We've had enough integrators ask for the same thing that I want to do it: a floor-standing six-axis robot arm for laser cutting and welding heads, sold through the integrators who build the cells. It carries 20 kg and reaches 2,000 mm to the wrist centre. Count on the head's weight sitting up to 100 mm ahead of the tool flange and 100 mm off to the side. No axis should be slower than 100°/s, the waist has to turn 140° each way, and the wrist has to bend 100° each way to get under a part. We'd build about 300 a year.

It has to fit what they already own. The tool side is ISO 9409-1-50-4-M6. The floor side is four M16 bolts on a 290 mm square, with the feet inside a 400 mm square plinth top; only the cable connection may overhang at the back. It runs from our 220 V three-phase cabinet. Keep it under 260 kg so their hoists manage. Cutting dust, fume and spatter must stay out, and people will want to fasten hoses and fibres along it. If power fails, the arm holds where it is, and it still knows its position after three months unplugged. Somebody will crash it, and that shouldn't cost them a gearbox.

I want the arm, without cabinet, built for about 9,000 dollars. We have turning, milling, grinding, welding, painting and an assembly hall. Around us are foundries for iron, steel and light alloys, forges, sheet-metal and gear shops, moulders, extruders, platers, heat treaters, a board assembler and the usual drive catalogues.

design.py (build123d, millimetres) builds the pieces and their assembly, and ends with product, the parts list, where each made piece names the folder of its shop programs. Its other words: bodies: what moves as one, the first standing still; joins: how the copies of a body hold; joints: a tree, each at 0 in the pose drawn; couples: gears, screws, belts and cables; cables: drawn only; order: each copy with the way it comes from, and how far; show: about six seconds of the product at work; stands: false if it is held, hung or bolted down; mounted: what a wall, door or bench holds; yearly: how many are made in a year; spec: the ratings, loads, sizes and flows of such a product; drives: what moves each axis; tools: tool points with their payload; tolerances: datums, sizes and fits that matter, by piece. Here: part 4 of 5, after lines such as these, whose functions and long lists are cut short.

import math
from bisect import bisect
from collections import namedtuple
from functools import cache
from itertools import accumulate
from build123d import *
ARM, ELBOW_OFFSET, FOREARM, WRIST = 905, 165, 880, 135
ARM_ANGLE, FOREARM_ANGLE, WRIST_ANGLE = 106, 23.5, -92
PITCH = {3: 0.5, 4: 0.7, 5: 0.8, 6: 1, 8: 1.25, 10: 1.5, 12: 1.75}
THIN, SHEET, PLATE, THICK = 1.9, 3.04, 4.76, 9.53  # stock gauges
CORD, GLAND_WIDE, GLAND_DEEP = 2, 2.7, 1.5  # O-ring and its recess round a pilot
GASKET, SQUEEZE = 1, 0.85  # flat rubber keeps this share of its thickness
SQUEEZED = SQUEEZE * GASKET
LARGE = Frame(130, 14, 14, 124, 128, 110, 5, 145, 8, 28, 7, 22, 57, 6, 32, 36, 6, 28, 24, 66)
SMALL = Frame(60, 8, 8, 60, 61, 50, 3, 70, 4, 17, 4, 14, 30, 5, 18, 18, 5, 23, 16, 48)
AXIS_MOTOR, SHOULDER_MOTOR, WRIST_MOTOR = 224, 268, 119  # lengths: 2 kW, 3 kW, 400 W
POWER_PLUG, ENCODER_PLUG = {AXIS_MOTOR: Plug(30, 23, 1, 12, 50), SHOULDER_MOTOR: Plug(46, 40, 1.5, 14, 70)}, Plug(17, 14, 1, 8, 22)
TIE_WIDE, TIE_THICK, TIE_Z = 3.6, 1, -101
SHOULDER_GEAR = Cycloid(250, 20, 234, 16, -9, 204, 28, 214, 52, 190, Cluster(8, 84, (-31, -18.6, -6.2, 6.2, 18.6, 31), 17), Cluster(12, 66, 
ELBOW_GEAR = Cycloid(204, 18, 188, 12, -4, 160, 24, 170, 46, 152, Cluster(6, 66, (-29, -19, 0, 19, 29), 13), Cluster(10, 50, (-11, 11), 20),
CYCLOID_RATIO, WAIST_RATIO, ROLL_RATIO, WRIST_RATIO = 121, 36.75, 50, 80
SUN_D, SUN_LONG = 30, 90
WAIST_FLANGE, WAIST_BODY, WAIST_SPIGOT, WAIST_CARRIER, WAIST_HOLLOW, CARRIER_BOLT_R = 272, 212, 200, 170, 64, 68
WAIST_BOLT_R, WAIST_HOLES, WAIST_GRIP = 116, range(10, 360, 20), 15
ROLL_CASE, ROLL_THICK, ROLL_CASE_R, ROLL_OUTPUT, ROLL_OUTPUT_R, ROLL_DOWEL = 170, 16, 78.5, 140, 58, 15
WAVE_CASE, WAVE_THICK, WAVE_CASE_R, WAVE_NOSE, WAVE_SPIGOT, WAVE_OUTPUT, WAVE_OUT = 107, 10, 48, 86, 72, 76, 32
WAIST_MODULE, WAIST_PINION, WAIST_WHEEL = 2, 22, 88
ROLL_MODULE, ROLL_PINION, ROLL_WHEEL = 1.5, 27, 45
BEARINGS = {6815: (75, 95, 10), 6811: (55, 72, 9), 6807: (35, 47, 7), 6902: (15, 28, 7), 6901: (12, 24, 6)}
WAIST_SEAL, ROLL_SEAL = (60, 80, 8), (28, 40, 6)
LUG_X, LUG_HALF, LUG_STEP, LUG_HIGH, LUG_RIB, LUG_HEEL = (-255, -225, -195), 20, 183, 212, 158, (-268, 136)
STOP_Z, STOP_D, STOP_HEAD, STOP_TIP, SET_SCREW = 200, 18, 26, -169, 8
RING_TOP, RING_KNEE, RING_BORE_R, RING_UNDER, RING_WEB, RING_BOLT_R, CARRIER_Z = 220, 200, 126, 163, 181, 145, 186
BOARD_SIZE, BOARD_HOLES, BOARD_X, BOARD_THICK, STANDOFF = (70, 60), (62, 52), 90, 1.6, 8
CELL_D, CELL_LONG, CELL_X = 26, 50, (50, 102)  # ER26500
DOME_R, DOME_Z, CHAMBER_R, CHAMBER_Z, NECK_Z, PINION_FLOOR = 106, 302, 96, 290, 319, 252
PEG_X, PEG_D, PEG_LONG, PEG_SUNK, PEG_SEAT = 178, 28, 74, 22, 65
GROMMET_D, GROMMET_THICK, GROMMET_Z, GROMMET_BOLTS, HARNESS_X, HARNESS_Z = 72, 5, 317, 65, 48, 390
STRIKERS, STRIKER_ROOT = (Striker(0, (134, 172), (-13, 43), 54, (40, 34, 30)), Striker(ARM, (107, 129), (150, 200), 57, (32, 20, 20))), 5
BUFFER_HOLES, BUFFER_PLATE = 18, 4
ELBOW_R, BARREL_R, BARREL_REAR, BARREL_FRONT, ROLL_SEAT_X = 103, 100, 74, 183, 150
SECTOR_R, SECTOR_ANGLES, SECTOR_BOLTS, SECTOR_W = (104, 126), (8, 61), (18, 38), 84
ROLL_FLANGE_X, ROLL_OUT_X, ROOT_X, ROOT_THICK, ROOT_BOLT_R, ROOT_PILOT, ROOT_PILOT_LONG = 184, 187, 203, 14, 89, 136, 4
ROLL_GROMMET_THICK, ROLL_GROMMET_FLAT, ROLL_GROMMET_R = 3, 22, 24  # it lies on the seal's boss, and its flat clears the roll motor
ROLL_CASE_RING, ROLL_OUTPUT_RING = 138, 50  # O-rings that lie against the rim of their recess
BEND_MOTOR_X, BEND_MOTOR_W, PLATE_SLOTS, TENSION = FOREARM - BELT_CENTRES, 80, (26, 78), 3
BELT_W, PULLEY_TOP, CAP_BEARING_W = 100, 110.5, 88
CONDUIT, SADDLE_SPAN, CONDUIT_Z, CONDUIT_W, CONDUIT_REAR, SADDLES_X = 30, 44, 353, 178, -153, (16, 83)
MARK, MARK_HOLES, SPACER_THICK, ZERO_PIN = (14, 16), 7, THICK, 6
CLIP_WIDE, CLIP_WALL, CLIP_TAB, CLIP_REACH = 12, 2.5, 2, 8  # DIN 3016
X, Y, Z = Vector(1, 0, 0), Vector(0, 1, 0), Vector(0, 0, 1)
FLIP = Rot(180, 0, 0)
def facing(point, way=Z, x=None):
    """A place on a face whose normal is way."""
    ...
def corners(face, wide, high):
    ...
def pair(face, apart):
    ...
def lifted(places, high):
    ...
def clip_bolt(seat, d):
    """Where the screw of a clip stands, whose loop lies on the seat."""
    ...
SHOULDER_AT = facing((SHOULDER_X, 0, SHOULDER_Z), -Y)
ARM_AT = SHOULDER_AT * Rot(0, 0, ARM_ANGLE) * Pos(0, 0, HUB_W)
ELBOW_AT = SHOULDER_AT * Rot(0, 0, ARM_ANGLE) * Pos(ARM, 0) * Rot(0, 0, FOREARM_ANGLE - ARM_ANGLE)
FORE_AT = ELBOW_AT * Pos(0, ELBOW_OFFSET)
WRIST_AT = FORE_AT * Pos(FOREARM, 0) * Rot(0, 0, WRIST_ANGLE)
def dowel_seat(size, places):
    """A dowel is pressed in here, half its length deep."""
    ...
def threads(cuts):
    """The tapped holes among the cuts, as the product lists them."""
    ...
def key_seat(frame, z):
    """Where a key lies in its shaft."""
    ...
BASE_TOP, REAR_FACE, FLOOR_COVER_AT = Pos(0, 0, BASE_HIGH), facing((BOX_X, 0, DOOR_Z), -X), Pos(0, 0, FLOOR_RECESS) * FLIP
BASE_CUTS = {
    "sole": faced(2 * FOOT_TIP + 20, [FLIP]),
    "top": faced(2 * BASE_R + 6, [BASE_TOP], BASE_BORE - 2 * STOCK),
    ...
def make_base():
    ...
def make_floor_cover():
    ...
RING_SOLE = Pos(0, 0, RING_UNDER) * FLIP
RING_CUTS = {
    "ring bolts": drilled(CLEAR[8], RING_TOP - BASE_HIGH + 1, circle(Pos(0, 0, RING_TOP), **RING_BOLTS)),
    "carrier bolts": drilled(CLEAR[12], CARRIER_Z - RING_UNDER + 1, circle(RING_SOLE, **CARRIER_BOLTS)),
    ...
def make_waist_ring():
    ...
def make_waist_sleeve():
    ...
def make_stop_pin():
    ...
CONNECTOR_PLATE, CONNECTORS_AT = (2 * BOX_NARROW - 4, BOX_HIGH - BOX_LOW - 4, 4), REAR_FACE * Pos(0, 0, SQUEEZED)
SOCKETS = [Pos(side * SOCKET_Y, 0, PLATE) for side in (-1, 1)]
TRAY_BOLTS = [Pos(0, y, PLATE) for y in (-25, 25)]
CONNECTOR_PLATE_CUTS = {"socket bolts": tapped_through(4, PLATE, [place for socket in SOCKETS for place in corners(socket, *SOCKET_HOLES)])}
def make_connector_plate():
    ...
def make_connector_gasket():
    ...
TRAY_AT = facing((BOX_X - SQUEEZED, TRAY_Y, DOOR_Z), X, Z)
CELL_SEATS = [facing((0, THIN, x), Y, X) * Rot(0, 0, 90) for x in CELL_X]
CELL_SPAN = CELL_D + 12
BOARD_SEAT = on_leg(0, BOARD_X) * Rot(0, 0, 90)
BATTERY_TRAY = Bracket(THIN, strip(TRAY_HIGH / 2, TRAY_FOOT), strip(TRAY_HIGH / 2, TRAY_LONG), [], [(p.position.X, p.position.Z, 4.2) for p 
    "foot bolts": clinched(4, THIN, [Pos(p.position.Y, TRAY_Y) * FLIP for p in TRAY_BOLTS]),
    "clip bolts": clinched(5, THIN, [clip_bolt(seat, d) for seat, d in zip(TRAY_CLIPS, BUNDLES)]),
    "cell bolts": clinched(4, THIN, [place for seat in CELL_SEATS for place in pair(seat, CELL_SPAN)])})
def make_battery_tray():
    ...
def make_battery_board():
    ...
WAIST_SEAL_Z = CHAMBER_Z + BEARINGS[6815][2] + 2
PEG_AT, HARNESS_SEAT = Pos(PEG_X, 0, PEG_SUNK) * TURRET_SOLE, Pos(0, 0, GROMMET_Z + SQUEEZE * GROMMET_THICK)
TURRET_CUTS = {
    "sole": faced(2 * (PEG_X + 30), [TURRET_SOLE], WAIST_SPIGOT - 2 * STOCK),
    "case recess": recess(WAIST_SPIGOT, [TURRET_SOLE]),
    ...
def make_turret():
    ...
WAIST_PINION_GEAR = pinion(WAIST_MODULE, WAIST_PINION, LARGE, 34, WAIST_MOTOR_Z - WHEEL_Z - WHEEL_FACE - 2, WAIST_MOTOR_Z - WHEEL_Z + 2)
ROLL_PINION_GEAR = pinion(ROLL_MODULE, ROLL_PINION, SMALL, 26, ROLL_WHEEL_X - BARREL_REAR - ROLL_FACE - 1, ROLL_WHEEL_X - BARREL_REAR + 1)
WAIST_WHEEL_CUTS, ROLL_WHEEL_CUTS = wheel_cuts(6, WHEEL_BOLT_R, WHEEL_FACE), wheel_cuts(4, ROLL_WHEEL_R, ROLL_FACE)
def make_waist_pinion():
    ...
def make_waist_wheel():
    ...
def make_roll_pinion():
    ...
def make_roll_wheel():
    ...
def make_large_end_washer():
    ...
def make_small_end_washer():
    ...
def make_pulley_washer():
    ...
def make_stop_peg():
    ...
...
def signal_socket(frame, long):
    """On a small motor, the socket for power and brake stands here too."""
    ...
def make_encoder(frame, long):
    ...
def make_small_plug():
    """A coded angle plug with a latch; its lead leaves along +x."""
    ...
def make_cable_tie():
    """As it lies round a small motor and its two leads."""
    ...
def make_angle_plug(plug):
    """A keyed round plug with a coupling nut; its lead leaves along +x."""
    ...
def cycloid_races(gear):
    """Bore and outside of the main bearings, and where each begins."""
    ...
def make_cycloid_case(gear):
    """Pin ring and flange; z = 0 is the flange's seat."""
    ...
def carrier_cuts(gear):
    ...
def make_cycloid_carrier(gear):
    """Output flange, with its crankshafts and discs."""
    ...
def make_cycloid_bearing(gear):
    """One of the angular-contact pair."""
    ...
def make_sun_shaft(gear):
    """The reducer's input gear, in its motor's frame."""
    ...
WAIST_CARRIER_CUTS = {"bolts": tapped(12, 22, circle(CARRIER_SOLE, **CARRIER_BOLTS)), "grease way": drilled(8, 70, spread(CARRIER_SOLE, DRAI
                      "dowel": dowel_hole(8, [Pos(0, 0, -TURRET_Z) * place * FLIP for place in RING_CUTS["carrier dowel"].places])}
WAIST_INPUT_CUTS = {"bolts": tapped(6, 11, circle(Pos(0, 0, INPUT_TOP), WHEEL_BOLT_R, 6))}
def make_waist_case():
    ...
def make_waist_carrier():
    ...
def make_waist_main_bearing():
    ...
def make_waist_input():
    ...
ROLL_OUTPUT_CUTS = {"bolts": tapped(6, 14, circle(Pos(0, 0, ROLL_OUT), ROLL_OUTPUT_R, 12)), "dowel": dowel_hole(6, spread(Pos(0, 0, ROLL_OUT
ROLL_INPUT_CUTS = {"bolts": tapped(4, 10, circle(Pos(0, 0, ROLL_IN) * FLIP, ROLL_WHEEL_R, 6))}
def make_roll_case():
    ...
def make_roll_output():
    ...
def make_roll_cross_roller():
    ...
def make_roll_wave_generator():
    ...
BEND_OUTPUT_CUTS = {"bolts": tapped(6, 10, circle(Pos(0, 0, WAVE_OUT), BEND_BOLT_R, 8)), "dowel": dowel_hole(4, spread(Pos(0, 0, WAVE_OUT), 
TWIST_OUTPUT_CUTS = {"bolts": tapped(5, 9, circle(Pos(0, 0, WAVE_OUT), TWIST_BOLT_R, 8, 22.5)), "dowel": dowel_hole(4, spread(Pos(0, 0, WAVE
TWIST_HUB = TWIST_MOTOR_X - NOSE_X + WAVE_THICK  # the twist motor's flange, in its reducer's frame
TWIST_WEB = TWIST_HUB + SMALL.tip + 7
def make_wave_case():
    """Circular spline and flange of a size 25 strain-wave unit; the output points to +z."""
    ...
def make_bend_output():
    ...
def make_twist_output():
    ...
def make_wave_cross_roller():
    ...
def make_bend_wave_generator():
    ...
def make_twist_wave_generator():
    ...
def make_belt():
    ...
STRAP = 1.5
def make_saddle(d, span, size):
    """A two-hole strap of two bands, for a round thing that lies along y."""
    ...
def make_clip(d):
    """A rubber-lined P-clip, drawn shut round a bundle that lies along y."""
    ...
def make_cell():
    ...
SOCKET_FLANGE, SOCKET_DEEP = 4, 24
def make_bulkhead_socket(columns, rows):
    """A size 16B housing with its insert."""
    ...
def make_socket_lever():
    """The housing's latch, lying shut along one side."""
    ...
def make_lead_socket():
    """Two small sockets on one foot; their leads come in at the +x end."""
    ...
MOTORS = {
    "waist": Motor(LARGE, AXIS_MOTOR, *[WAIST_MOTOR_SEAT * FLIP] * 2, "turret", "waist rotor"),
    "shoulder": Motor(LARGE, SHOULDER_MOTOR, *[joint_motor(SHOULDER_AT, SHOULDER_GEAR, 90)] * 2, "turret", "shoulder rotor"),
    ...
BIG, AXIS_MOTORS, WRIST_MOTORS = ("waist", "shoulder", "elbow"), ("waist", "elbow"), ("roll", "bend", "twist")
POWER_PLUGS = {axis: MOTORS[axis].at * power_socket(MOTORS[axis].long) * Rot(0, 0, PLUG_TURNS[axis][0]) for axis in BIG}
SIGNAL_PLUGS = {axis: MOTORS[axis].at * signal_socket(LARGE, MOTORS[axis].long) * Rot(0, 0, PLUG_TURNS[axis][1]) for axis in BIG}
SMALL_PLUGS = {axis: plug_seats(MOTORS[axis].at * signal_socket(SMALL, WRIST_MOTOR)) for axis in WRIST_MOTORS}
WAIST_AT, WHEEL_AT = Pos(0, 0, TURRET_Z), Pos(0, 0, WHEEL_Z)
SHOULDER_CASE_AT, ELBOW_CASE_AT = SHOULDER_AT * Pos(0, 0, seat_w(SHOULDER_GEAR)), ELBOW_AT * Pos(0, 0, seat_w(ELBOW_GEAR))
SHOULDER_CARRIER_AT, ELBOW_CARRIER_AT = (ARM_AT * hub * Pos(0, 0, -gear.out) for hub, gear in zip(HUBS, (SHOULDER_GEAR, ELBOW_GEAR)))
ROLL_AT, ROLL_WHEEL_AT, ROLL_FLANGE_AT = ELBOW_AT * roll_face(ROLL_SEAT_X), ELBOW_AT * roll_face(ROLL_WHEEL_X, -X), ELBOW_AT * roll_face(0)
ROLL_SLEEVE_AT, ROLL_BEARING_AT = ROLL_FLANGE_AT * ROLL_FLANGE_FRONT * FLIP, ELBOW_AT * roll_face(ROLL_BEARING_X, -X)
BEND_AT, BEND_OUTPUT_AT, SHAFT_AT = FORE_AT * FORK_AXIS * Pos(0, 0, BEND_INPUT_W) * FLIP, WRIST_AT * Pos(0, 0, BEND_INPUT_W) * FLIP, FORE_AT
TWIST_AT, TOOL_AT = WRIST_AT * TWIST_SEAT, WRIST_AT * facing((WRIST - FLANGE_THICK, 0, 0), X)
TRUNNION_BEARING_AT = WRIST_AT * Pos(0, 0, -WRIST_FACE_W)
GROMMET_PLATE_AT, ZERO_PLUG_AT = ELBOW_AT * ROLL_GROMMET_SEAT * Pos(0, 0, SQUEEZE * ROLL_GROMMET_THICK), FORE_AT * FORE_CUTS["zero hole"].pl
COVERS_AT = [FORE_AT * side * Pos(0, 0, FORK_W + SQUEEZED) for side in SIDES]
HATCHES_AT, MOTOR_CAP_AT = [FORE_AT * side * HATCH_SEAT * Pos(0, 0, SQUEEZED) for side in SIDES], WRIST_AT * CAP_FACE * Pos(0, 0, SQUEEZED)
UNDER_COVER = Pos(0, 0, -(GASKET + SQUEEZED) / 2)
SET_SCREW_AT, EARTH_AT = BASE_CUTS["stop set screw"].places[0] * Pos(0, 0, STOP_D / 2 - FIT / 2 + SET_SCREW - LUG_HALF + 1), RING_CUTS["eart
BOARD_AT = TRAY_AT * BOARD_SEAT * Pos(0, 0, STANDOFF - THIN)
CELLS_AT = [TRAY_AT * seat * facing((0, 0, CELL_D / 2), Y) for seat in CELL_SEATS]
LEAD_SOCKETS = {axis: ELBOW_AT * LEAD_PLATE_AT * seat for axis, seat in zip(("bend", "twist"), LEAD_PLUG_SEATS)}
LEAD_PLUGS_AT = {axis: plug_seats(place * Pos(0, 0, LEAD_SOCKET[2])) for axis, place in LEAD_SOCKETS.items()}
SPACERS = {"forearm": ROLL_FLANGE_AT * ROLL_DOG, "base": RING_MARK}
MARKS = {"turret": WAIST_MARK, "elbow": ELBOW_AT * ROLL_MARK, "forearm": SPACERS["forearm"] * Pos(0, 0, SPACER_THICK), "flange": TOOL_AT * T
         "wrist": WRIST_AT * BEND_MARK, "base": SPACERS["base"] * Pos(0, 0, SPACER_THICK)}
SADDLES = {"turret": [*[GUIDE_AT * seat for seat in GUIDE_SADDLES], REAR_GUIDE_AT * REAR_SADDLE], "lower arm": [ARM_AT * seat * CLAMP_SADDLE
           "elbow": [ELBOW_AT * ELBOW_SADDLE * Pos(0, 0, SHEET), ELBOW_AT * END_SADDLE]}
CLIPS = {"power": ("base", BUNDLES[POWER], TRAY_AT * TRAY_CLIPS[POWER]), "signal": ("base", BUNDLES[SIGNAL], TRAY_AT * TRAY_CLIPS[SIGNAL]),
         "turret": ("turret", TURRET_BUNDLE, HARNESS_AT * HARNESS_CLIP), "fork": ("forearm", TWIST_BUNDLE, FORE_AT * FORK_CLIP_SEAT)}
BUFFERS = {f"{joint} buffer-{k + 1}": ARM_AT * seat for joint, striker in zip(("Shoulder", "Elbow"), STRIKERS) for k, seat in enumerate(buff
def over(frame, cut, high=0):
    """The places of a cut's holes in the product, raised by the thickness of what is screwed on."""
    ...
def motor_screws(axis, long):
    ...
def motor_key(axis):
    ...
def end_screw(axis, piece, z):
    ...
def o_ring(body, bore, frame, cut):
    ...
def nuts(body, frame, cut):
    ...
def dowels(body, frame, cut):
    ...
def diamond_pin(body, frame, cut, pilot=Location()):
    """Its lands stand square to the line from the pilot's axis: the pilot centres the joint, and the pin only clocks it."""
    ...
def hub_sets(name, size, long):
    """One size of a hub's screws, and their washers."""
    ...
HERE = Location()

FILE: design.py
# Self-clinching nuts: the sheet that they are pressed into, and their set.
NUTS = {
    "tray foot nuts": ("Battery tray", nuts("base", TRAY_AT, BATTERY_TRAY.cuts["foot bolts"])),
    "cell nuts": ("Battery tray", nuts("base", TRAY_AT, BATTERY_TRAY.cuts["cell bolts"])),
    "tray clip nuts": ("Battery tray", nuts("base", TRAY_AT, BATTERY_TRAY.cuts["clip bolts"])),
    "harness bracket nuts": ("Harness bracket", nuts("turret", HARNESS_AT, HARNESS_BRACKET.cuts["clip bolt"])),
    "conduit guide nuts": ("Conduit guide", nuts("turret", GUIDE_AT, CONDUIT_GUIDE.cuts["saddle bolts"])),
    "rear guide nuts": ("Rear guide", nuts("turret", REAR_GUIDE_AT, REAR_GUIDE.cuts["saddle bolts"])),
    **{f"clamp plate-{k + 1} nuts": (f"Clamp plate-{k + 1}", nuts("lower arm", ARM_AT * seat, CLAMP_PLATE_CUTS["saddle bolts"])) for k, seat in enumerate(CLAMP_SEATS)},
    "lead plate nuts": ("Lead plate", nuts("elbow", ELBOW_AT * LEAD_PLATE_AT, LEAD_PLATE.cuts["plug bolts"])),
}

# A diamond pin beside each pilot clocks the joints from the base to the tool flange; the stop sector has one beside a round dowel: the piece that a pin is pressed into, and its set
SECTOR_DOWEL, SECTOR_PIN = (dowel_seat(6, [place]) for place in ELBOW_CUTS["sector dowels"].places)
PINS = {
    "ring dowel": ("Base", diamond_pin("base", HERE, BASE_CUTS["ring dowel"])),
    "carrier dowel": ("Waist ring", diamond_pin("base", HERE, RING_CUTS["carrier dowel"])),
    "waist case dowel": ("Turret", diamond_pin("turret", HERE, TURRET_CUTS["case dowel"])),
    "shoulder case dowel": ("Turret", diamond_pin("turret", HERE, TURRET_CUTS["reducer dowel"], SHOULDER_AT)),
    **{f"{hub} hub dowel": ("Lower arm", diamond_pin("lower arm", ARM_AT, ARM_CUTS[f"{hub} dowel"], *ARM_CUTS[f"{hub} pilot"].places)) for hub in ("shoulder", "elbow")},
    "elbow case dowel": ("Elbow housing", diamond_pin("elbow", ELBOW_AT, ELBOW_CUTS["reducer dowel"])),
    "sector dowel": ("Elbow housing", dowels("elbow", ELBOW_AT, SECTOR_DOWEL)),
    "sector pin": ("Elbow housing", diamond_pin("elbow", ELBOW_AT, SECTOR_PIN, *SECTOR_DOWEL.places)),
    "roll case dowel": ("Elbow housing", diamond_pin("elbow", ELBOW_AT, ELBOW_CUTS["roll case dowel"], roll_face(ROLL_SEAT_X))),
    "roll output dowel": ("Roll flange", diamond_pin("forearm", ROLL_FLANGE_AT, ROLL_FLANGE_CUTS["output dowel"])),
    "forearm dowel": ("Roll flange", diamond_pin("forearm", ROLL_FLANGE_AT, ROLL_FLANGE_CUTS["forearm dowel"])),
    "bend case dowel": ("Forearm", diamond_pin("forearm", FORE_AT, FORE_CUTS["reducer dowel"], FORK_AXIS)),
    "bend output dowel": ("Wrist housing", diamond_pin("wrist", WRIST_AT, WRIST_CUTS["output dowel"])),
    "twist case dowel": ("Wrist housing", diamond_pin("wrist", WRIST_AT, WRIST_CUTS["case dowel"], TWIST_SEAT)),
    "twist output dowel": ("Tool flange", diamond_pin("flange", TOOL_AT, TOOL_FLANGE_CUTS["output dowel"])),
}
# Standard parts, in sets: the body that carries the set, the piece, and its places.
# Cap screws are class 12.9 and zinc-flake coated; they go in with threadlocker, as the set screw does, and are tightened by torque
# On or into aluminium they get only 3, 6, 10, 25, 45 and 75 N m, from M4 to M12, so that no head or washer presses with more than 240 MPa.
SETS = {
    "floor cover screws": ("base", "Button screw M4x8", over(HERE, BASE_CUTS["cover bolts"], THIN)),
    "carrier screws": ("base", "Screw M12x40", over(HERE, RING_CUTS["carrier bolts"])),
    "waist sleeve ring": ("base", "O-ring 60", lifted([RING_SOLE], -GLAND_DEEP / 2)),
    "waist sleeve screws": ("base", "Screw M5x16", over(HERE, RING_CUTS["sleeve bolts"], 6)),
    "earth screw": ("base", "Screw M5x10", lifted([EARTH_AT], 0.8)),
    "drain plug": ("base", "Grease plug", over(HERE, RING_CUTS["drain"])),
    "ring screws": ("base", "Screw M8x65", over(HERE, RING_CUTS["ring bolts"])),
    "plate screws": ("base", "Screw M5x16", over(HERE, BASE_CUTS["plate bolts"], SQUEEZED + PLATE)),
    "socket screws": ("base", "Screw M4x8", over(CONNECTORS_AT, CONNECTOR_PLATE_CUTS["socket bolts"], SOCKET_FLANGE)),
    "tray screws": ("base", "Screw M4x10", [CONNECTORS_AT * place for place in TRAY_BOLTS]),
    "standoffs": ("base", "Standoff", corners(TRAY_AT * BOARD_SEAT * Pos(0, 0, -THIN), *BOARD_HOLES)),
    "board screws": ("base", "Screw M3x8", corners(BOARD_AT * Pos(0, 0, BOARD_THICK), *BOARD_HOLES)),
    "cell screws": ("base", "Screw M4x6", over(TRAY_AT, BATTERY_TRAY.cuts["cell bolts"], STRAP)),
    "wheel screws": ("waist gear", "Screw M6x20", over(WHEEL_AT, WAIST_WHEEL_CUTS["bolts"])),
    "waist case ring": o_ring("turret", WAIST_SPIGOT, HERE, TURRET_CUTS["case recess"]),
    "waist case screws": ("turret", "Screw M10x30", over(HERE, TURRET_CUTS["case bolts"], WAIST_GRIP)),
    "waist motor ring": o_ring("turret", LARGE.pilot, HERE, TURRET_CUTS["waist motor recess"]),
    "waist motor screws": motor_screws("waist", 25),
    "waist end screw": end_screw("waist", "Screw M6x16", WAIST_PINION_GEAR.z1 + SHEET),
    "waist plug": ("turret", "Grease plug", over(HERE, TURRET_CUTS["waist plug"])),
    "peg screw": ("turret", "Screw M12x80", lifted([PEG_AT], PEG_SEAT)),
    "shoulder case ring": o_ring("turret", SHOULDER_GEAR.spigot, HERE, TURRET_CUTS["reducer recess"]),
    "shoulder case screws": ("turret", "Screw M8x35", over(HERE, TURRET_CUTS["reducer bolts"], SHOULDER_GEAR.thick)),
    "shoulder motor ring": o_ring("turret", LARGE.pilot, HERE, TURRET_CUTS["motor recess"]),
    "shoulder motor screws": motor_screws("shoulder", 25),
    "shoulder end screw": end_screw("shoulder", "Screw M6x45", SUN_LONG),
    "shoulder plug": ("turret", "Grease plug", over(HERE, TURRET_CUTS["grease plug"])),
    "guide screws": ("turret", "Screw M8x16", over(HERE, TURRET_CUTS["guide bolts"], SHEET)),
    "rear guide screws": ("turret", "Screw M5x12", over(HERE, TURRET_CUTS["rear guide bolts"], SHEET)),
    "harness bracket screws": ("turret", "Screw M4x10", over(HERE, TURRET_CUTS["harness bolts"], SHEET)),
    **hub_sets("shoulder small", 8, 30), **hub_sets("shoulder large", 12, 35), **hub_sets("elbow small", 6, 25), **hub_sets("elbow large", 10, 30),
    "hub plugs": ("lower arm", "Grease plug", over(ARM_AT, ARM_CUTS["shoulder plug seat"]) + over(ARM_AT, ARM_CUTS["elbow plug seat"])),
    **{f"{name} screws": ("lower arm", "Screw M5x16", pair(place * Pos(0, 0, BUFFER_PLATE), BUFFER_HOLES)) for name, place in BUFFERS.items()},
    "clamp plate screws": ("lower arm", "Screw M5x12", over(ARM_AT, ARM_CUTS["clamp bolts"], SHEET)),
    "elbow case ring": o_ring("elbow", ELBOW_GEAR.spigot, ELBOW_AT, ELBOW_CUTS["reducer recess"]),
    "elbow case screws": ("elbow", "Screw M8x35", over(ELBOW_AT, ELBOW_CUTS["reducer bolts"], ELBOW_GEAR.thick)),
    "elbow motor ring": o_ring("elbow", LARGE.pilot, ELBOW_AT, ELBOW_CUTS["motor recess"]),
    "elbow motor screws": motor_screws("elbow", 25),
    "elbow end screw": end_screw("elbow", "Screw M6x45", SUN_LONG),
    "elbow plugs": ("elbow", "Grease plug", over(ELBOW_AT, ELBOW_CUTS["grease plug"]) + over(ELBOW_AT, ELBOW_CUTS["roll plug"])),
    "roll vent plug": ("elbow", "Grease plug", over(ELBOW_AT, ELBOW_CUTS["roll vent"])),
    "sector screws": ("elbow", "Screw M6x20", over(ELBOW_AT, ELBOW_CUTS["sector bolts"], THICK)),
    "lead plate screws": ("elbow", "Screw M5x10", over(ELBOW_AT, ELBOW_CUTS["lead plate bolts"], THIN)),
    "lead socket screws": ("elbow", "Screw M3x8", over(ELBOW_AT * LEAD_PLATE_AT, LEAD_PLATE.cuts["plug bolts"], 3)),
    "roll grommet screws": ("elbow", "Screw M3x10", over(ELBOW_AT, ELBOW_CUTS["roll grommet bolts"], SQUEEZE * ROLL_GROMMET_THICK + THIN)),
    "roll wheel screws": ("roll gear", "Screw M4x16", over(ROLL_WHEEL_AT, ROLL_WHEEL_CUTS["bolts"])),
    "roll case ring": o_ring("elbow", ROLL_CASE_RING, ELBOW_AT, ELBOW_CUTS["roll case recess"]),
    "roll case screws": ("elbow", "Screw M6x25", over(ELBOW_AT, ELBOW_CUTS["roll case bolts"], ROLL_THICK)),
    "roll motor ring": o_ring("elbow", SMALL.pilot, ELBOW_AT, ELBOW_CUTS["roll motor recess"]),
    "roll motor screws": motor_screws("roll", 16),
    "roll end screw": end_screw("roll", "Screw M5x16", ROLL_PINION_GEAR.z1 + THIN),
    "roll output ring": ("forearm", f"O-ring {ROLL_OUTPUT_RING}", [ROLL_FLANGE_AT * Pos(0, 0, ROLL_OUT_X + GLAND_DEEP / 2) * FLIP]),
    "roll sleeve ring": ("forearm", f"O-ring {ROLL_SEAL[0]}", lifted([ROLL_FLANGE_AT * ROLL_FLANGE_FRONT], -GLAND_DEEP / 2)),
    "roll flange screws": ("forearm", "Screw M6x25", over(ROLL_FLANGE_AT, ROLL_FLANGE_CUTS["output bolts"])),
    "roll sleeve screws": ("forearm", "Screw M4x12", over(ROLL_FLANGE_AT, ROLL_FLANGE_CUTS["sleeve bolts"], 4)),
    "forearm screws": ("forearm", "Screw M6x25", over(ROLL_FLANGE_AT, ROLL_FLANGE_CUTS["forearm bolts"], ROOT_THICK)),
    "bend motor screws": motor_screws("bend", 12),
    "bend end screw": end_screw("bend", "Button screw M5x10", PULLEY_TOP - BEND_MOTOR_W + THIN),
    "motor plate screws": ("forearm", "Screw M5x12", over(FORE_AT, FORE_CUTS["motor plate bolts"], PLATE)),
    "wave generator key": ("bend shaft", "Key 5x18", [SHAFT_AT * key_seat(SMALL, SHAFT_KEYS[0][0])]),
    "pulley key": ("bend shaft", "Key 5x10", [SHAFT_AT * key_seat(SMALL, SHAFT_KEYS[1][0])]),
    "pulley screw": ("bend shaft", "Button screw M5x10", lifted([SHAFT_AT], PULLEY_TOP + THIN)),
    "bend case screws": ("forearm", "Screw M5x25", over(SHAFT_AT, BEARING_CAP_CUTS["bolts"])),
    "trunnion screws": ("forearm", "Screw M5x16", over(FORE_AT, FORE_CUTS["trunnion bolts"], 6)),
    "near cover screws": ("forearm", "Screw M4x25", over(COVERS_AT[0], COVER_CUTS["bolts"])),
    "far cover screws": ("forearm", "Screw M4x25", over(COVERS_AT[1], COVER_CUTS["bolts"])),
    "near hatch screws": ("forearm", "Button screw M4x8", over(FORE_AT, FORE_CUTS["hatch bolts"], SQUEEZED + THIN)[:4]),
    "far hatch screws": ("forearm", "Button screw M4x8", over(FORE_AT, FORE_CUTS["hatch bolts"], SQUEEZED + THIN)[4:]),
    "bend output screws": ("wrist", "Screw M6x16", [WRIST_AT * place for place in BEND_HEADS]),
    "twist motor screws": motor_screws("twist", 16),
    "twist end screw": end_screw("twist", "Screw M5x16", TWIST_WEB - TWIST_HUB),
    "twist case screws": ("wrist", "Screw M5x20", over(WRIST_AT, WRIST_CUTS["case bolts"], WAVE_THICK)),
    "cap screws": ("wrist", "Screw M4x16", over(WRIST_AT, WRIST_CUTS["cap bolts"], SQUEEZED + CAP_FOOT)),
    "tool flange screws": ("flange", "Screw M5x12", over(TOOL_AT, TOOL_FLANGE_CUTS["output bolts"])),
    **{f"{axis} key": motor_key(axis) for axis in MOTORS},
    **{key: one for key, (_, one) in (NUTS | PINS).items()},
    **{f"{name} clip": (body, f"Clip {d}", [seat]) for name, (body, d, seat) in CLIPS.items()},
    **{f"{name} clip screw": (body, "Screw M5x12" if name == "fork" else "Screw M5x8", [clip_bolt(seat * Pos(0, 0, CLIP_TAB), d)]) for name, (body, d, seat) in CLIPS.items()},
    **{f"{body} mark screws": (body, "Screw M3x16" if body in SPACERS else "Screw M3x8", pair(place * Pos(0, 0, THIN), MARK_HOLES)) for body, place in MARKS.items()},
    **{f"{body} saddle screws {k}": (body, "Screw M5x16" if (body, k) == ("elbow", 0) else "Screw M5x8", pair(place * Pos(0, 0, STRAP), SADDLE_SPAN)) for body in SADDLES for k, place in enumerate(SADDLES[body])},
}
STANDARD = sorted({piece for _, piece, _ in SETS.values()})


def standard_part(piece):
    kind, _, size = piece.rpartition(" ")
    if piece in ("Grease plug", "Standoff"):
        return make_grease_plug() if piece == "Grease plug" else make_standoff()
    return {"Screw": make_screw, "Button screw": make_button_screw, "Clinch nut": make_clinch_nut, "Dowel": make_dowel, "Diamond pin": make_diamond_pin,
            "Key": make_key, "O-ring": make_o_ring, "Washer": make_washer, "Clip": make_clip}[kind](*map(int, size.lstrip("M").split("x")))


def fitted(piece):
    """All copies of a standard part, set by set."""
    return [place * standard_part(piece) for _, name, places in SETS.values() if name == piece for place in places]


def named(key):
    """The names of the copies of one set."""
    keys, (_, piece, places) = list(SETS), SETS[key]
    before = sum(len(SETS[k][2]) for k in keys[:keys.index(key)] if SETS[k][1] == piece)
    return [f"{piece}-{before + k + 1}" for k in range(len(places))]


if __name__ == "__main__":
    assembly = Compound(children=[
        HERE * make_base(),  # Base-1
        FLOOR_COVER_AT * make_floor_cover(),  # Floor cover-1
        HERE * make_waist_ring(),  # Waist ring-1
        Pos(0, 0, RING_UNDER) * make_waist_sleeve(),  # Waist sleeve-1
        facing((LUG_X[1] - 1, 0, STOP_Z), X) * make_stop_pin(),  # Stop pin-1
        SET_SCREW_AT * make_set_screw(),  # Set screw-1
        EARTH_AT * make_earth_lug(),  # Earth lug-1
        CONNECTORS_AT * make_connector_plate(),  # Connector plate-1
        CONNECTORS_AT * UNDER_COVER * make_connector_gasket(),  # Connector gasket-1
        CONNECTORS_AT * SOCKETS[0] * Rot(0, 0, 180) * make_bulkhead_socket(3, 11),  # Power socket-1
        CONNECTORS_AT * SOCKETS[0] * Rot(0, 0, 180) * make_socket_lever(),  # Power socket lever-1
        CONNECTORS_AT * SOCKETS[1] * make_bulkhead_socket(4, 10),  # Signal socket-1
        CONNECTORS_AT * SOCKETS[1] * make_socket_lever(),  # Signal socket lever-1
        TRAY_AT * make_battery_tray(),  # Battery tray-1
        BOARD_AT * make_battery_board(),  # Battery board-1
        *[place * make_cell() for place in CELLS_AT],  # Cell
        *[TRAY_AT * seat * make_saddle(CELL_D, CELL_SPAN, 4) for seat in CELL_SEATS],  # Cell clip
        WAIST_AT * make_waist_case(),  # Waist reducer case-1
        WAIST_AT * make_waist_carrier(),  # Waist reducer carrier-1
        WAIST_AT * make_waist_input(),  # Waist reducer input-1
        *[WAIST_AT * Pos(0, 0, z) * make_waist_main_bearing() for z in (-40, -6)],  # Waist main bearing
        WHEEL_AT * make_waist_wheel(),  # Waist wheel-1
        Pos(0, 0, CHAMBER_Z) * make_inner_ring(6815),  # Waist gear bearing inner-1
        Pos(0, 0, CHAMBER_Z) * make_outer_ring(6815),  # Waist gear bearing outer-1
        Pos(0, 0, WAIST_SEAL_Z) * make_lip_seal(*WAIST_SEAL),  # Waist seal-1
        HERE * make_turret(),  # Turret-1
        PEG_AT * make_stop_peg(),  # Stop peg-1
        HARNESS_SEAT * Pos(0, 0, -GROMMET_THICK * (1 + SQUEEZE) / 2) * make_waist_grommet(),  # Waist grommet-1
        HARNESS_AT * make_harness_bracket(),  # Harness bracket-1
        MOTORS["waist"].rotor_at * make_waist_pinion(),  # Waist pinion-1
        MOTORS["waist"].rotor_at * Pos(0, 0, WAIST_PINION_GEAR.z1) * make_large_end_washer(),  # Large end washer-1
        *[MOTORS[axis].at * make_stator(LARGE, AXIS_MOTOR) for axis in AXIS_MOTORS],  # Axis motor stator
        *[MOTORS[axis].rotor_at * make_rotor(LARGE, AXIS_MOTOR) for axis in AXIS_MOTORS],  # Axis motor rotor
        *[MOTORS[axis].at * make_brake(LARGE, AXIS_MOTOR) for axis in AXIS_MOTORS],  # Axis motor brake
        *[MOTORS[axis].at * make_encoder(LARGE, AXIS_MOTOR) for axis in AXIS_MOTORS],  # Axis motor encoder
        MOTORS["shoulder"].at * make_stator(LARGE, SHOULDER_MOTOR),  # Shoulder motor stator-1
        MOTORS["shoulder"].rotor_at * make_rotor(LARGE, SHOULDER_MOTOR),  # Shoulder motor rotor-1
        MOTORS["shoulder"].at * make_brake(LARGE, SHOULDER_MOTOR),  # Shoulder motor brake-1
        MOTORS["shoulder"].at * make_encoder(LARGE, SHOULDER_MOTOR),  # Shoulder motor encoder-1
        *[MOTORS[axis].at * make_stator(SMALL, WRIST_MOTOR) for axis in WRIST_MOTORS],  # Wrist motor stator
        *[MOTORS[axis].rotor_at * make_rotor(SMALL, WRIST_MOTOR) for axis in WRIST_MOTORS],  # Wrist motor rotor
        *[MOTORS[axis].at * make_brake(SMALL, WRIST_MOTOR) for axis in WRIST_MOTORS],  # Wrist motor brake
        *[MOTORS[axis].at * make_encoder(SMALL, WRIST_MOTOR) for axis in WRIST_MOTORS],  # Wrist motor encoder
        *[POWER_PLUGS[axis] * make_angle_plug(POWER_PLUG[AXIS_MOTOR]) for axis in AXIS_MOTORS],  # Power plug
        POWER_PLUGS["shoulder"] * make_angle_plug(POWER_PLUG[SHOULDER_MOTOR]),  # Shoulder power plug-1
        *[place * make_angle_plug(ENCODER_PLUG) for place in SIGNAL_PLUGS.values()],  # Encoder plug
        *[place * make_small_plug() for places in SMALL_PLUGS.values() for place in places],  # Wrist motor plug
        *[MOTORS[axis].at * Pos(0, 0, TIE_Z) * make_cable_tie() for axis in WRIST_MOTORS],  # Cable tie
        SHOULDER_CASE_AT * make_cycloid_case(SHOULDER_GEAR),  # Shoulder reducer case-1
        SHOULDER_CARRIER_AT * make_cycloid_carrier(SHOULDER_GEAR),  # Shoulder reducer carrier-1
        MOTORS["shoulder"].rotor_at * make_sun_shaft(SHOULDER_GEAR),  # Shoulder reducer sun-1
        *[SHOULDER_CASE_AT * Pos(0, 0, z) * make_cycloid_bearing(SHOULDER_GEAR) for z in cycloid_races(SHOULDER_GEAR)[2]],  # Shoulder main bearing
        SHOULDER_CASE_AT * Pos(0, 0, SHOULDER_GEAR.out - 12) * make_lip_seal(SHOULDER_GEAR.carrier - SHOULDER_GEAR.play, SHOULDER_GEAR.carrier + 10, 7),  # Shoulder reducer seal-1
        GUIDE_AT * make_conduit_guide(),  # Conduit guide-1
        REAR_GUIDE_AT * make_rear_guide(),  # Rear guide-1
        ARM_AT * make_lower_arm(),  # Lower arm-1
        *[ARM_AT * seat * make_clamp_plate() for seat in CLAMP_SEATS],  # Clamp plate
        *[ARM_AT * seat * make_buffer(*STRIKERS[0].buffer) for seat in buffer_seats(STRIKERS[0])],  # Shoulder buffer
        *[ARM_AT * seat * make_buffer(*STRIKERS[1].buffer) for seat in buffer_seats(STRIKERS[1])],  # Elbow buffer
        ELBOW_CASE_AT * make_cycloid_case(ELBOW_GEAR),  # Elbow reducer case-1
        ELBOW_CARRIER_AT * make_cycloid_carrier(ELBOW_GEAR),  # Elbow reducer carrier-1
        MOTORS["elbow"].rotor_at * make_sun_shaft(ELBOW_GEAR),  # Elbow reducer sun-1
        *[ELBOW_CASE_AT * Pos(0, 0, z) * make_cycloid_bearing(ELBOW_GEAR) for z in cycloid_races(ELBOW_GEAR)[2]],  # Elbow main bearing
        ELBOW_CASE_AT * Pos(0, 0, ELBOW_GEAR.out - 12) * make_lip_seal(ELBOW_GEAR.carrier - ELBOW_GEAR.play, ELBOW_GEAR.carrier + 10, 7),  # Elbow reducer seal-1
        ELBOW_AT * make_elbow_housing(),  # Elbow housing-1
        ELBOW_AT * Pos(0, 0, SECTOR_W) * make_stop_sector(),  # Stop sector-1
        ELBOW_AT * ELBOW_SADDLE * make_saddle_plate(),  # Saddle plate-1
        ELBOW_AT * LEAD_PLATE_AT * make_lead_plate(),  # Lead plate-1
        GROMMET_PLATE_AT * Pos(0, 0, -ROLL_GROMMET_THICK * (1 + SQUEEZE) / 2) * make_roll_grommet(),  # Roll grommet-1
        GROMMET_PLATE_AT * make_grommet_plate(),  # Grommet plate-1
        *[place * make_lead_socket() for place in LEAD_SOCKETS.values()],  # Lead socket
        *[place * make_small_plug() for places in LEAD_PLUGS_AT.values() for place in places],  # Lead plug
        *[place * make_saddle(CONDUIT, SADDLE_SPAN, 5) for places in SADDLES.values() for place in places],  # Saddle
        ROLL_AT * make_roll_case(),  # Roll reducer case-1
        ROLL_AT * make_roll_output(),  # Roll reducer output-1
        ROLL_AT * make_roll_cross_roller(),  # Roll cross roller-1
        ROLL_AT * make_roll_wave_generator(),  # Roll wave generator-1
        ROLL_WHEEL_AT * make_roll_wheel(),  # Roll wheel-1
        ROLL_BEARING_AT * make_inner_ring(6807),  # Roll gear bearing inner-1
        ROLL_BEARING_AT * make_outer_ring(6807),  # Roll gear bearing outer-1
        ELBOW_AT * roll_face(ROLL_SEAL_X, -X) * make_lip_seal(*ROLL_SEAL),  # Roll seal-1
        MOTORS["roll"].rotor_at * make_roll_pinion(),  # Roll pinion-1
        MOTORS["roll"].rotor_at * Pos(0, 0, ROLL_PINION_GEAR.z1) * make_small_end_washer(),  # Small end washer-1
        ROLL_FLANGE_AT * make_roll_flange(),  # Roll flange-1
        ROLL_SLEEVE_AT * make_roll_sleeve(),  # Roll sleeve-1
        *[place * make_mark_spacer() for place in SPACERS.values()],  # Mark spacer
        *[place * make_zero_mark() for place in MARKS.values()],  # Zero mark
        FORE_AT * make_forearm(),  # Forearm-1
        *[place * make_fork_cover() for place in COVERS_AT],  # Fork cover
        *[place * UNDER_COVER * make_cover_gasket() for place in COVERS_AT],  # Cover gasket
        *[place * make_hatch() for place in HATCHES_AT],  # Hatch
        *[place * UNDER_COVER * make_hatch_gasket() for place in HATCHES_AT],  # Hatch gasket
        FORE_AT * BEND_MOTOR_SEAT * make_motor_plate(),  # Motor plate-1
        MOTORS["bend"].rotor_at * Pos(0, 0, -BEND_MOTOR_W) * make_motor_pulley(),  # Motor pulley-1
        SHAFT_AT * make_shaft_pulley(),  # Shaft pulley-1
        *[FORE_AT * Pos(x, 0, PULLEY_TOP) * make_pulley_washer() for x in (BEND_MOTOR_X, FOREARM)],  # Pulley washer
        FORE_AT * make_belt(),  # Belt-1
        SHAFT_AT * make_input_shaft(),  # Input shaft-1
        SHAFT_AT * Pos(0, 0, INNER_BEARING_W + BEARINGS[6901][2]) * make_hub_spacer(),  # Hub spacer-1
        SHAFT_AT * make_bearing_cap(),  # Bearing cap-1
        SHAFT_AT * Pos(0, 0, CAP_BEARING_W) * make_inner_ring(6902),  # Cap bearing inner-1
        SHAFT_AT * Pos(0, 0, CAP_BEARING_W) * make_outer_ring(6902),  # Cap bearing outer-1
        SHAFT_AT * Pos(0, 0, INNER_BEARING_W) * make_inner_ring(6901),  # Pilot bearing inner-1
        SHAFT_AT * Pos(0, 0, INNER_BEARING_W) * make_outer_ring(6901),  # Pilot bearing outer-1
        BEND_AT * make_wave_case(),  # Bend reducer case-1
        BEND_OUTPUT_AT * make_bend_output(),  # Bend reducer output-1
        BEND_AT * make_wave_cross_roller(),  # Bend cross roller-1
        BEND_AT * make_bend_wave_generator(),  # Bend wave generator-1
        FORE_AT * FAR_FLOOR * make_trunnion(),  # Trunnion-1
        ZERO_PLUG_AT * make_zero_plug(),  # Zero plug-1
        TRUNNION_BEARING_AT * make_inner_ring(6811),  # Trunnion bearing inner-1
        TRUNNION_BEARING_AT * make_outer_ring(6811),  # Trunnion bearing outer-1
        WRIST_AT * make_wrist_housing(),  # Wrist housing-1

        MOTOR_CAP_AT * make_motor_cap(),  # Motor cap-1
        MOTOR_CAP_AT * UNDER_COVER * make_cap_gasket(),  # Cap gasket-1
        TWIST_AT * make_wave_case(),  # Twist reducer case-1
        TWIST_AT * make_twist_output(),  # Twist reducer output-1
        TWIST_AT * make_wave_cross_roller(),  # Twist cross roller-1
        TWIST_AT * make_twist_wave_generator(),  # Twist wave generator-1
        TOOL_AT * make_tool_flange(),  # Tool flange-1
        *fitted("Button screw M4x8"),  # Button screw M4x8
        *fitted("Button screw M5x10"),  # Button screw M5x10
        *fitted("Clinch nut M3"),  # Clinch nut M3
        *fitted("Clinch nut M4"),  # Clinch nut M4
        *fitted("Clinch nut M5"),  # Clinch nut M5
        *fitted("Clip 9"),  # Clip 9
        *fitted("Clip 15"),  # Clip 15
        *fitted("Clip 19"),  # Clip 19
        *fitted("Clip 21"),  # Clip 21
        *fitted("Diamond pin 4x10"),  # Diamond pin 4x10
        *fitted("Diamond pin 6x16"),  # Diamond pin 6x16
        *fitted("Diamond pin 8x16"),  # Diamond pin 8x16
        *fitted("Dowel 6x16"),  # Dowel 6x16
        *fitted("Grease plug"),  # Grease plug
        *fitted("Key 5x10"),  # Key 5x10
        *fitted("Key 5x18"),  # Key 5x18
        *fitted("Key 6x32"),  # Key 6x32
        *fitted("O-ring 28"),  # O-ring 28
        *fitted("O-ring 50"),  # O-ring 50
        *fitted("O-ring 60"),  # O-ring 60
        *fitted("O-ring 110"),  # O-ring 110
        *fitted("O-ring 138"),  # O-ring 138
        *fitted("O-ring 160"),  # O-ring 160
        *fitted("O-ring 200"),  # O-ring 200
        *fitted("O-ring 204"),  # O-ring 204
        *fitted("Screw M3x8"),  # Screw M3x8
        *fitted("Screw M3x10"),  # Screw M3x10
        *fitted("Screw M3x16"),  # Screw M3x16
        *fitted("Screw M4x6"),  # Screw M4x6
        *fitted("Screw M4x8"),  # Screw M4x8
        *fitted("Screw M4x10"),  # Screw M4x10
        *fitted("Screw M4x12"),  # Screw M4x12
        *fitted("Screw M4x16"),  # Screw M4x16
        *fitted("Screw M4x25"),  # Screw M4x25
        *fitted("Screw M5x8"),  # Screw M5x8
        *fitted("Screw M5x10"),  # Screw M5x10
        *fitted("Screw M5x12"),  # Screw M5x12
        *fitted("Screw M5x16"),  # Screw M5x16
        *fitted("Screw M5x20"),  # Screw M5x20
        *fitted("Screw M5x25"),  # Screw M5x25
        *fitted("Screw M6x16"),  # Screw M6x16
        *fitted("Screw M6x20"),  # Screw M6x20
        *fitted("Screw M6x25"),  # Screw M6x25
        *fitted("Screw M6x45"),  # Screw M6x45
        *fitted("Screw M8x16"),  # Screw M8x16
        *fitted("Screw M8x25"),  # Screw M8x25
        *fitted("Screw M8x30"),  # Screw M8x30
        *fitted("Screw M8x35"),  # Screw M8x35
        *fitted("Screw M8x65"),  # Screw M8x65
        *fitted("Screw M10x30"),  # Screw M10x30
        *fitted("Screw M12x35"),  # Screw M12x35
        *fitted("Screw M12x40"),  # Screw M12x40
        *fitted("Screw M12x80"),  # Screw M12x80
        *fitted("Standoff"),  # Standoff
        *fitted("Washer M6"),  # Washer M6
        *fitted("Washer M8"),  # Washer M8
        *fitted("Washer M10"),  # Washer M10
        *fitted("Washer M12"),  # Washer M12
    ])


# ================================================================ the product
BLUE, BLACK, MOTOR_BLACK = "#1f5fff paint", "#2c2c2e paint", "#29292b paint"
IRON, CAST_LIGHT, LIGHT, SHEET_STEEL, GEAR_STEEL, SHAFT_STEEL = "ductile iron", "aluminium A356", "aluminium 6061-T6", "steel DC01", "case-hardening steel 16MnCr5", "steel C45"
TEMPERED_STEEL = "alloy steel 42CrMo4"  # bought as bar, quenched and tempered


def made(name, material, finish, cuts=None):
    return {name: {"folder": name.lower().replace(" ", "_"), "material": material, "finish": finish, **({"threads": threads(cuts)} if cuts else {})}}


def unit(name, *parts):
    """The parts of one bought unit: piece, finish, grams, and its threads."""
    material = {"black rubber": "rubber NBR", "black plastic": "PA6-GF30", "#b4b4b4 paint": "aluminium A380"}
    return {piece: {"bought": name, "material": material.get(finish, "steel"), "finish": finish, "grams": grams, **({"threads": more[0]} if more else {})} for piece, finish, grams, *more in parts}


def thread(male, d, pitch, place, deep):
    return [{"male": male, "d": d, "pitch": pitch, "from": place.position, "to": (place * Pos(0, 0, deep)).position}]


def plug_thread(male, plug, place=HERE):
    return thread(male, plug.thread, plug.pitch, place, plug.deep)


def servo(piece, rating, brake, frame, long, grams):
    power = [plug_thread(True, POWER_PLUG[long], power_socket(long))] if frame is LARGE else []
    signal = [plug_thread(True, ENCODER_PLUG, signal_socket(frame, long))] if frame is LARGE else []
    return unit(f"AC servo motor {frame.square} frame, 220 V {rating}, with 24 V holding brake of {brake} N m and 23-bit absolute encoder",
                (f"{piece} stator", MOTOR_BLACK, round(0.6 * grams), *power), (f"{piece} rotor", "steel", round(0.22 * grams), threads(rotor_cuts(frame))),
                (f"{piece} brake", MOTOR_BLACK, round(0.15 * grams)), (f"{piece} encoder", "black plastic", round(0.03 * grams), *signal))


def cycloid(piece, rating, gear, grams):
    return unit(f"two-stage cycloidal reducer {rating}, {CYCLOID_RATIO}:1, with main bearings, seal and input gear", (f"{piece} reducer case", BLUE, round(0.33 * grams)),
                (f"{piece} reducer carrier", "steel", round(0.53 * grams), threads(carrier_cuts(gear))), (f"{piece} reducer sun", "steel", 450), (f"{piece} main bearing", "steel", round(0.05 * grams)),
                (f"{piece} reducer seal", "black rubber", 40))


def wave_unit(piece, hub, finish, cuts):
    return unit(f"strain wave reducer size 25, {WRIST_RATIO}:1, 82 N m, with crossed roller bearing and {hub} hub", (f"{piece} reducer case", finish, 650),
                (f"{piece} reducer output", "steel", 480, threads(cuts)), (f"{piece} cross roller", "steel", 120), (f"{piece} wave generator", "steel", 250))


def bearing(piece, number, grams):
    name = f"BEARING {number}" if number in (6901, 6902) else f"ball bearing {number}-2RS, {'x'.join(map(str, BEARINGS[number]))}"
    return unit(name, (f"{piece} bearing inner", "steel", round(0.35 * grams)), (f"{piece} bearing outer", "steel", round(0.65 * grams)))


def standard(piece):
    size = piece.split()[-1]
    if piece == "Grease plug":
        return {"bought": "hex socket grease plug M10 with sealing collar", "material": "steel", "finish": "zinc steel", "grams": 7, "threads": thread(True, 10, PITCH[10], HERE, -10)}
    if piece == "Standoff":
        return {"bought": f"STANDOFF M3x{STANDOFF}"}
    if piece.startswith(("Clinch", "Dowel")):
        return {"bought": f"{'CLINCH' if piece.startswith('Clinch') else 'ISO2338'} {size}"}
    if piece.startswith("Diamond"):
        return {"bought": f"hardened and ground diamond locating pin {size}, straight, shank p6", "material": "steel", "finish": "steel"}
    if piece.startswith("Washer"):
        return {"bought": f"hardened washer ISO 7092 {size}, 300 HV", "material": "steel", "finish": "zinc steel"}
    if piece.startswith("Clip"):
        return {"bought": f"rubber-lined P-clip DIN 3016, {size} x {CLIP_WIDE}", "material": "steel", "finish": "black rubber", "grams": round(int(size) / 2)}
    if piece.startswith("Key"):
        return {"bought": f"parallel key DIN 6885 A {size.split('x')[0]}x{size}", "material": "steel", "finish": "steel"}
    if piece.startswith("O-ring"):
        return {"bought": f"ORING {size}x{CORD}", "material": "rubber NBR"}
    return {"bought": f"{'ISO7380' if piece.startswith('Button') else 'ISO4762'} {size}", "finish": "zinc steel"}


PIECES = {
    **made("Base", IRON, BLUE, BASE_CUTS), **made("Waist ring", IRON, BLUE, RING_CUTS), **made("Turret", IRON, BLUE, TURRET_CUTS),
    **made("Lower arm", CAST_LIGHT, BLUE, ARM_CUTS), **made("Elbow housing", CAST_LIGHT, BLUE, ELBOW_CUTS), **made("Forearm", CAST_LIGHT, BLUE, FORE_CUTS),
    **made("Wrist housing", CAST_LIGHT, BLUE, WRIST_CUTS), **made("Fork cover", CAST_LIGHT, BLUE, COVER_CUTS), **made("Roll flange", LIGHT, BLUE, ROLL_FLANGE_CUTS),
    **made("Motor cap", LIGHT, "#3c3c40 paint"), **made("Tool flange", SHAFT_STEEL, "nickel", TOOL_FLANGE_CUTS), **made("Hatch", SHEET_STEEL, BLUE), **made("Floor cover", SHEET_STEEL, BLACK),
    **made("Waist pinion", GEAR_STEEL, "steel"), **made("Waist wheel", GEAR_STEEL, "steel"), **made("Roll pinion", GEAR_STEEL, "steel"), **made("Roll wheel", GEAR_STEEL, "steel"),
    **made("Waist sleeve", SHAFT_STEEL, "blackened steel"), **made("Roll sleeve", SHAFT_STEEL, "blackened steel"), **made("Trunnion", SHAFT_STEEL, "blackened steel"),
    **made("Input shaft", SHAFT_STEEL, "blackened steel", INPUT_SHAFT_CUTS), **made("Hub spacer", SHAFT_STEEL, "blackened steel"), **made("Bearing cap", LIGHT, "aluminium"),
    **made("Motor pulley", LIGHT, "aluminium"), **made("Shaft pulley", LIGHT, "aluminium"), **made("Motor plate", SHEET_STEEL, "zinc steel", MOTOR_PLATE_CUTS),
    **made("Large end washer", SHEET_STEEL, "zinc steel"), **made("Small end washer", SHEET_STEEL, "zinc steel"), **made("Pulley washer", SHEET_STEEL, "zinc steel"),
    **made("Stop pin", TEMPERED_STEEL, "blackened steel"), **made("Stop peg", TEMPERED_STEEL, "blackened steel"), **made("Stop sector", "mild steel S235", BLACK),
    **made("Connector plate", SHEET_STEEL, BLACK, CONNECTOR_PLATE_CUTS), **made("Battery tray", SHEET_STEEL, "zinc steel"),
    **made("Harness bracket", SHEET_STEEL, "zinc steel"), **made("Conduit guide", SHEET_STEEL, BLACK), **made("Rear guide", SHEET_STEEL, BLACK), **made("Lead plate", SHEET_STEEL, BLACK), **made("Grommet plate", SHEET_STEEL, BLACK),
    **made("Clamp plate", SHEET_STEEL, BLACK), **made("Saddle plate", SHEET_STEEL, BLACK), **made("Zero mark", SHEET_STEEL, BLACK), **made("Mark spacer", "mild steel S235", BLACK),
    **made("Cover gasket", "rubber NBR", "black rubber"), **made("Hatch gasket", "rubber NBR", "black rubber"), **made("Cap gasket", "rubber NBR", "black rubber"), **made("Battery board", "FR4", "green"),
    **made("Connector gasket", "rubber NBR", "black rubber"), **made("Waist grommet", "rubber NBR", "black rubber"), **made("Roll grommet", "rubber NBR", "black rubber"),
    **servo("Axis motor", "2 kW 9.6 N m, to 3000 rpm", 13.7, LARGE, AXIS_MOTOR, 9500), **servo("Shoulder motor", "3 kW 14.3 N m, to 3000 rpm", 22, LARGE, SHOULDER_MOTOR, 12500),
    **servo("Wrist motor", "400 W 1.27 N m, to 6000 rpm", 1.27, SMALL, WRIST_MOTOR, 1600),
    **unit(f"hollow cycloidal reducer 980 N m, {WAIST_RATIO}:1, with hollow input, and main bearings for a moment of 2450 N m, 4900 N m in a stop", ("Waist reducer case", BLUE, 7400),
           ("Waist reducer carrier", "steel", 9000, threads(WAIST_CARRIER_CUTS)), ("Waist reducer input", "steel", 1600, threads(WAIST_INPUT_CUTS)), ("Waist main bearing", "steel", 750)),
    **cycloid("Shoulder", "1250 N m", SHOULDER_GEAR, 17400), **cycloid("Elbow", "600 N m", ELBOW_GEAR, 9500),
    **unit(f"hollow strain wave reducer size 40, {ROLL_RATIO}:1, 178 N m, with crossed roller bearing", ("Roll reducer case", "steel", 1900),
           ("Roll reducer output", "steel", 2000, threads(ROLL_OUTPUT_CUTS)), ("Roll cross roller", "steel", 500), ("Roll wave generator", "steel", 1000, threads(ROLL_INPUT_CUTS))),
    **wave_unit("Bend", "short", "steel", BEND_OUTPUT_CUTS), **wave_unit("Twist", "long", BLUE, TWIST_OUTPUT_CUTS),
    **bearing("Waist gear", 6815, 150), **bearing("Roll gear", 6807, 27), **bearing("Trunnion", 6811, 80), **bearing("Cap", 6902, 16), **bearing("Pilot", 6901, 11),
    "Waist seal": {"bought": "radial shaft seal 60x80x8", "material": "rubber NBR", "finish": "black rubber", "grams": 25},
    "Roll seal": {"bought": "radial shaft seal 28x40x6", "material": "rubber NBR", "finish": "black rubber", "grams": 7},
    "Belt": {"bought": "toothed belt HTD 425-5M, 8 wide", "material": "rubber CR", "finish": "black rubber", "grams": 14},
    "Earth lug": {"bought": "ring terminal M5 for 2.5 mm2", "material": "copper", "finish": "tin", "grams": 2},
    "Saddle": {"bought": "two-hole saddle clip for conduit 30", "material": "steel", "finish": "zinc steel", "grams": 9},
    "Cell clip": {"bought": "two-hole saddle clip 26", "material": "steel", "finish": "zinc steel", "grams": 8},
    "Cell": {"bought": "lithium primary cell ER26500 3.6 V 8.5 Ah, with leads and plug", "material": "steel", "finish": "#1f6fc0 plastic", "grams": 55},
    **unit("heavy-duty bulkhead connector 16B with modules, 250 V, 9 contacts of 40 A, 24 of 10 A and earth, for motors and brakes", ("Power socket", "#b4b4b4 paint", 260), ("Power socket lever", "black plastic", 20)),
    **unit("heavy-duty bulkhead connector 16B with modules, 250 V, 40 contacts of 10 A, for encoders", ("Signal socket", "#b4b4b4 paint", 240), ("Signal socket lever", "black plastic", 20)),
    **unit("keyed angle plug M23, 6 poles 630 V 30 A", ("Power plug", MOTOR_BLACK, 90, plug_thread(False, POWER_PLUG[AXIS_MOTOR]))),
    **unit("keyed angle plug M40, 6 poles 630 V 70 A", ("Shoulder power plug", MOTOR_BLACK, 320, plug_thread(False, POWER_PLUG[SHOULDER_MOTOR]))),
    **unit("keyed angle plug M14, 7 poles 30 V 2 A", ("Encoder plug", "nickel", 25, plug_thread(False, ENCODER_PLUG))),
    "Wrist motor plug": {"bought": "coded and latched servo plug, 6 poles 250 V 10 A", "material": "PA6", "finish": "black plastic", "grams": 3},
    "Lead plug": {"bought": "coded and latched plug, 6 poles 250 V 10 A", "material": "PA6", "finish": "white plastic", "grams": 3},
    "Lead socket": {"bought": "twin socket on a foot, 2 x 6 poles 250 V 10 A", "material": "PA6", "finish": "white plastic", "grams": 9},
    "Cable tie": {"bought": f"cable tie {TIE_WIDE} x 290, heat-stabilised", "material": "PA6", "finish": "black plastic", "grams": 1},
    **{f"{joint} buffer": {"bought": f"polyurethane block buffer 95 Shore A on a steel plate, {' x '.join(map(str, striker.buffer))}", "material": "TPU", "finish": "black rubber", "grams": grams}
       for joint, striker, grams in zip(("Shoulder", "Elbow"), STRIKERS, (80, 30))},
    "Set screw": {"bought": f"ISO4026 M6x{SET_SCREW}"},
    "Zero plug": {"bought": f"rubber plug for a {ZERO_PIN} mm hole", "material": "rubber NBR", "finish": "black rubber"},
    **{piece: standard(piece) for piece in STANDARD},
}

MOTOR_PIECES = {"waist": ("Axis motor", 1), "shoulder": ("Shoulder motor", 1), "elbow": ("Axis motor", 2), "roll": ("Wrist motor", 1), "bend": ("Wrist motor", 2), "twist": ("Wrist motor", 3)}


def of_motor(axis, *parts):
    piece, number = MOTOR_PIECES[axis]
    return [f"{piece} {part}-{number}" for part in parts or ("stator", "rotor", "brake", "encoder")]


def copies(text):
    """Names from a list with commas; a name without a number is the first copy."""
    return [name if name[-1].isdigit() else f"{name}-1" for name in text.split(", ") if name]


BODY_PIECES = {
    "base": "Base",
    "turret": "Turret, Waist reducer case, Waist main bearing-1, Waist main bearing-2, Waist gear bearing outer, Waist seal, Stop peg, Shoulder reducer case, Shoulder main bearing-1, Shoulder main bearing-2, "
              "Shoulder reducer seal, Conduit guide, Rear guide, Saddle-1, Saddle-2, Saddle-3, Zero mark-1, Waist grommet, Harness bracket, Power plug-1, Shoulder power plug, Encoder plug-1, Encoder plug-2",
    "waist gear": "Waist reducer input, Waist wheel, Waist gear bearing inner",
    "waist rotor": "Waist pinion, Large end washer",
    "lower arm": "Lower arm, Shoulder reducer carrier, Elbow reducer carrier, Clamp plate-1, Clamp plate-2, Shoulder buffer-1, Shoulder buffer-2, Elbow buffer-1, Elbow buffer-2, Saddle-4, Saddle-5",
    "shoulder rotor": "Shoulder reducer sun",
    "elbow": "Elbow housing, Elbow reducer case, Elbow main bearing-1, Elbow main bearing-2, Elbow reducer seal, Stop sector, Saddle plate, Saddle-6, Saddle-7, Roll grommet, Grommet plate, Lead plate, Lead socket-1, Lead socket-2, "
             "Lead plug-1, Lead plug-2, Lead plug-3, Lead plug-4, Wrist motor plug-1, Wrist motor plug-2, Cable tie-1, "
             "Roll reducer case, Roll cross roller, Roll gear bearing outer, Roll seal, Zero mark-2, Power plug-2, Encoder plug-3",
    "elbow rotor": "Elbow reducer sun",
    "roll gear": "Roll wave generator, Roll wheel, Roll gear bearing inner",
    "roll rotor": "Roll pinion, Small end washer",
    "forearm": "Forearm, Roll reducer output, Roll flange, Roll sleeve, Mark spacer, Zero mark-3, Fork cover-1, Fork cover-2, Cover gasket-1, Cover gasket-2, Hatch-1, Hatch-2, Hatch gasket-1, Hatch gasket-2, "
               "Motor plate, Belt, Bearing cap, Cap bearing outer, Bend reducer case, Bend cross roller, Trunnion, Zero plug, Trunnion bearing inner, Wrist motor plug-3, Wrist motor plug-4, Cable tie-2",
    "bend shaft": "Input shaft, Bend wave generator, Hub spacer, Shaft pulley, Pulley washer-2, Cap bearing inner, Pilot bearing inner",
    "bend rotor": "Motor pulley, Pulley washer-1",
    "wrist": "Wrist housing, Bend reducer output, Pilot bearing outer, Trunnion bearing outer, Motor cap, Cap gasket, Twist reducer case, Twist cross roller, "
             "Wrist motor plug-5, Wrist motor plug-6, Cable tie-3, Zero mark-5",
    "twist rotor": "Twist wave generator",
    "flange": "Tool flange, Twist reducer output, Zero mark-4",
}
BODIES = {body: copies(text) + [name for key in SETS if SETS[key][0] == body for name in named(key)]
          + [name for axis, motor in MOTORS.items() if motor.body == body for name in of_motor(axis, "stator", "brake", "encoder")]
          + [name for axis, motor in MOTORS.items() if motor.rotor == body for name in of_motor(axis, "rotor")] for body, text in BODY_PIECES.items()}


def way(place, direction=Z):
    """A direction of a place, in the product."""
    return [round(v, 6) for v in (place * Pos(direction)).position - place.position]


def hinge(name, on, moves, place, limits=None, pose=0):
    return {"name": name, "type": "hinge", "on": on, "moves": moves, "at": place.position, "axis": way(place), **({"range": [limit - pose for limit in limits]} if limits else {})}


# The ranges are the controller's; it also keeps the arm off the floor, and limits its acceleration to a moment of 2450 N m on the waist's bearings.
# Three degrees beyond each end, the buffers of the shoulder meet the turret's cradle, and those of the elbow the stop sector and the horn.
# At the waist the peg meets the pin, which holds the drive's peak torque, bends in a crash before the reducer is harmed, and is then renewed.
JOINTS = [
    hinge("waist", "base", "turret", WAIST_AT, (-155, 155)),
    hinge("shoulder", "turret", "lower arm", SHOULDER_CASE_AT, (-140, 65), ARM_ANGLE - 90),
    hinge("elbow", "lower arm", "elbow", ELBOW_CASE_AT, (-75, 110), FOREARM_ANGLE - ARM_ANGLE + 90),
    hinge("roll", "elbow", "forearm", ROLL_AT, (-180, 180)),
    hinge("bend", "forearm", "wrist", SHAFT_AT, (-115, 115), WRIST_ANGLE),
    hinge("twist", "wrist", "flange", TWIST_AT, (-360, 360)),
    hinge("waist gear", "turret", "waist gear", WHEEL_AT),
    hinge("roll gear", "elbow", "roll gear", ROLL_AT),
    hinge("bend shaft", "forearm", "bend shaft", SHAFT_AT * Pos(0, 0, CAP_BEARING_W)),
    *[hinge(motor.rotor, motor.body, motor.rotor, motor.at) for motor in MOTORS.values()],
]
COUPLES = [
    {"follows": "waist gear", "drive": "waist", "ratio": -WAIST_RATIO, "between": copies("Waist reducer input, Waist reducer carrier"), "unit": True},
    {"follows": "waist rotor", "drive": "waist gear", "ratio": WAIST_WHEEL / WAIST_PINION, "between": copies("Waist pinion, Waist wheel")},
    {"follows": "shoulder rotor", "drive": "shoulder", "ratio": CYCLOID_RATIO, "between": copies("Shoulder reducer sun, Shoulder reducer carrier"), "unit": True},
    {"follows": "elbow rotor", "drive": "elbow", "ratio": -CYCLOID_RATIO, "between": copies("Elbow reducer sun, Elbow reducer carrier"), "unit": True},
    {"follows": "roll gear", "drive": "roll", "ratio": -ROLL_RATIO, "between": copies("Roll wave generator, Roll reducer output"), "unit": True},
    {"follows": "roll rotor", "drive": "roll gear", "ratio": -ROLL_WHEEL / ROLL_PINION, "between": copies("Roll pinion, Roll wheel")},
    {"follows": "bend shaft", "drive": "bend", "ratio": -WRIST_RATIO, "between": copies("Bend wave generator, Bend reducer output"), "unit": True},
    {"follows": "bend rotor", "drive": "bend shaft", "between": copies("Motor pulley, Shaft pulley"), "belt": "Belt-1"},
    {"follows": "twist rotor", "drive": "twist", "ratio": -WRIST_RATIO, "between": copies("Twist wave generator, Twist reducer output"), "unit": True},
]
# Rated and peak torque at the joint: the lesser of what the motor gives through its gearing and what the reducer bears.
RATINGS = {"waist": (980, 2450, 110), "shoulder": (1250, 3000, 146), "elbow": (600, 1500, 134), "roll": (79, 230, 273), "bend": (82, 178, 240), "twist": (71, 178, 375)}
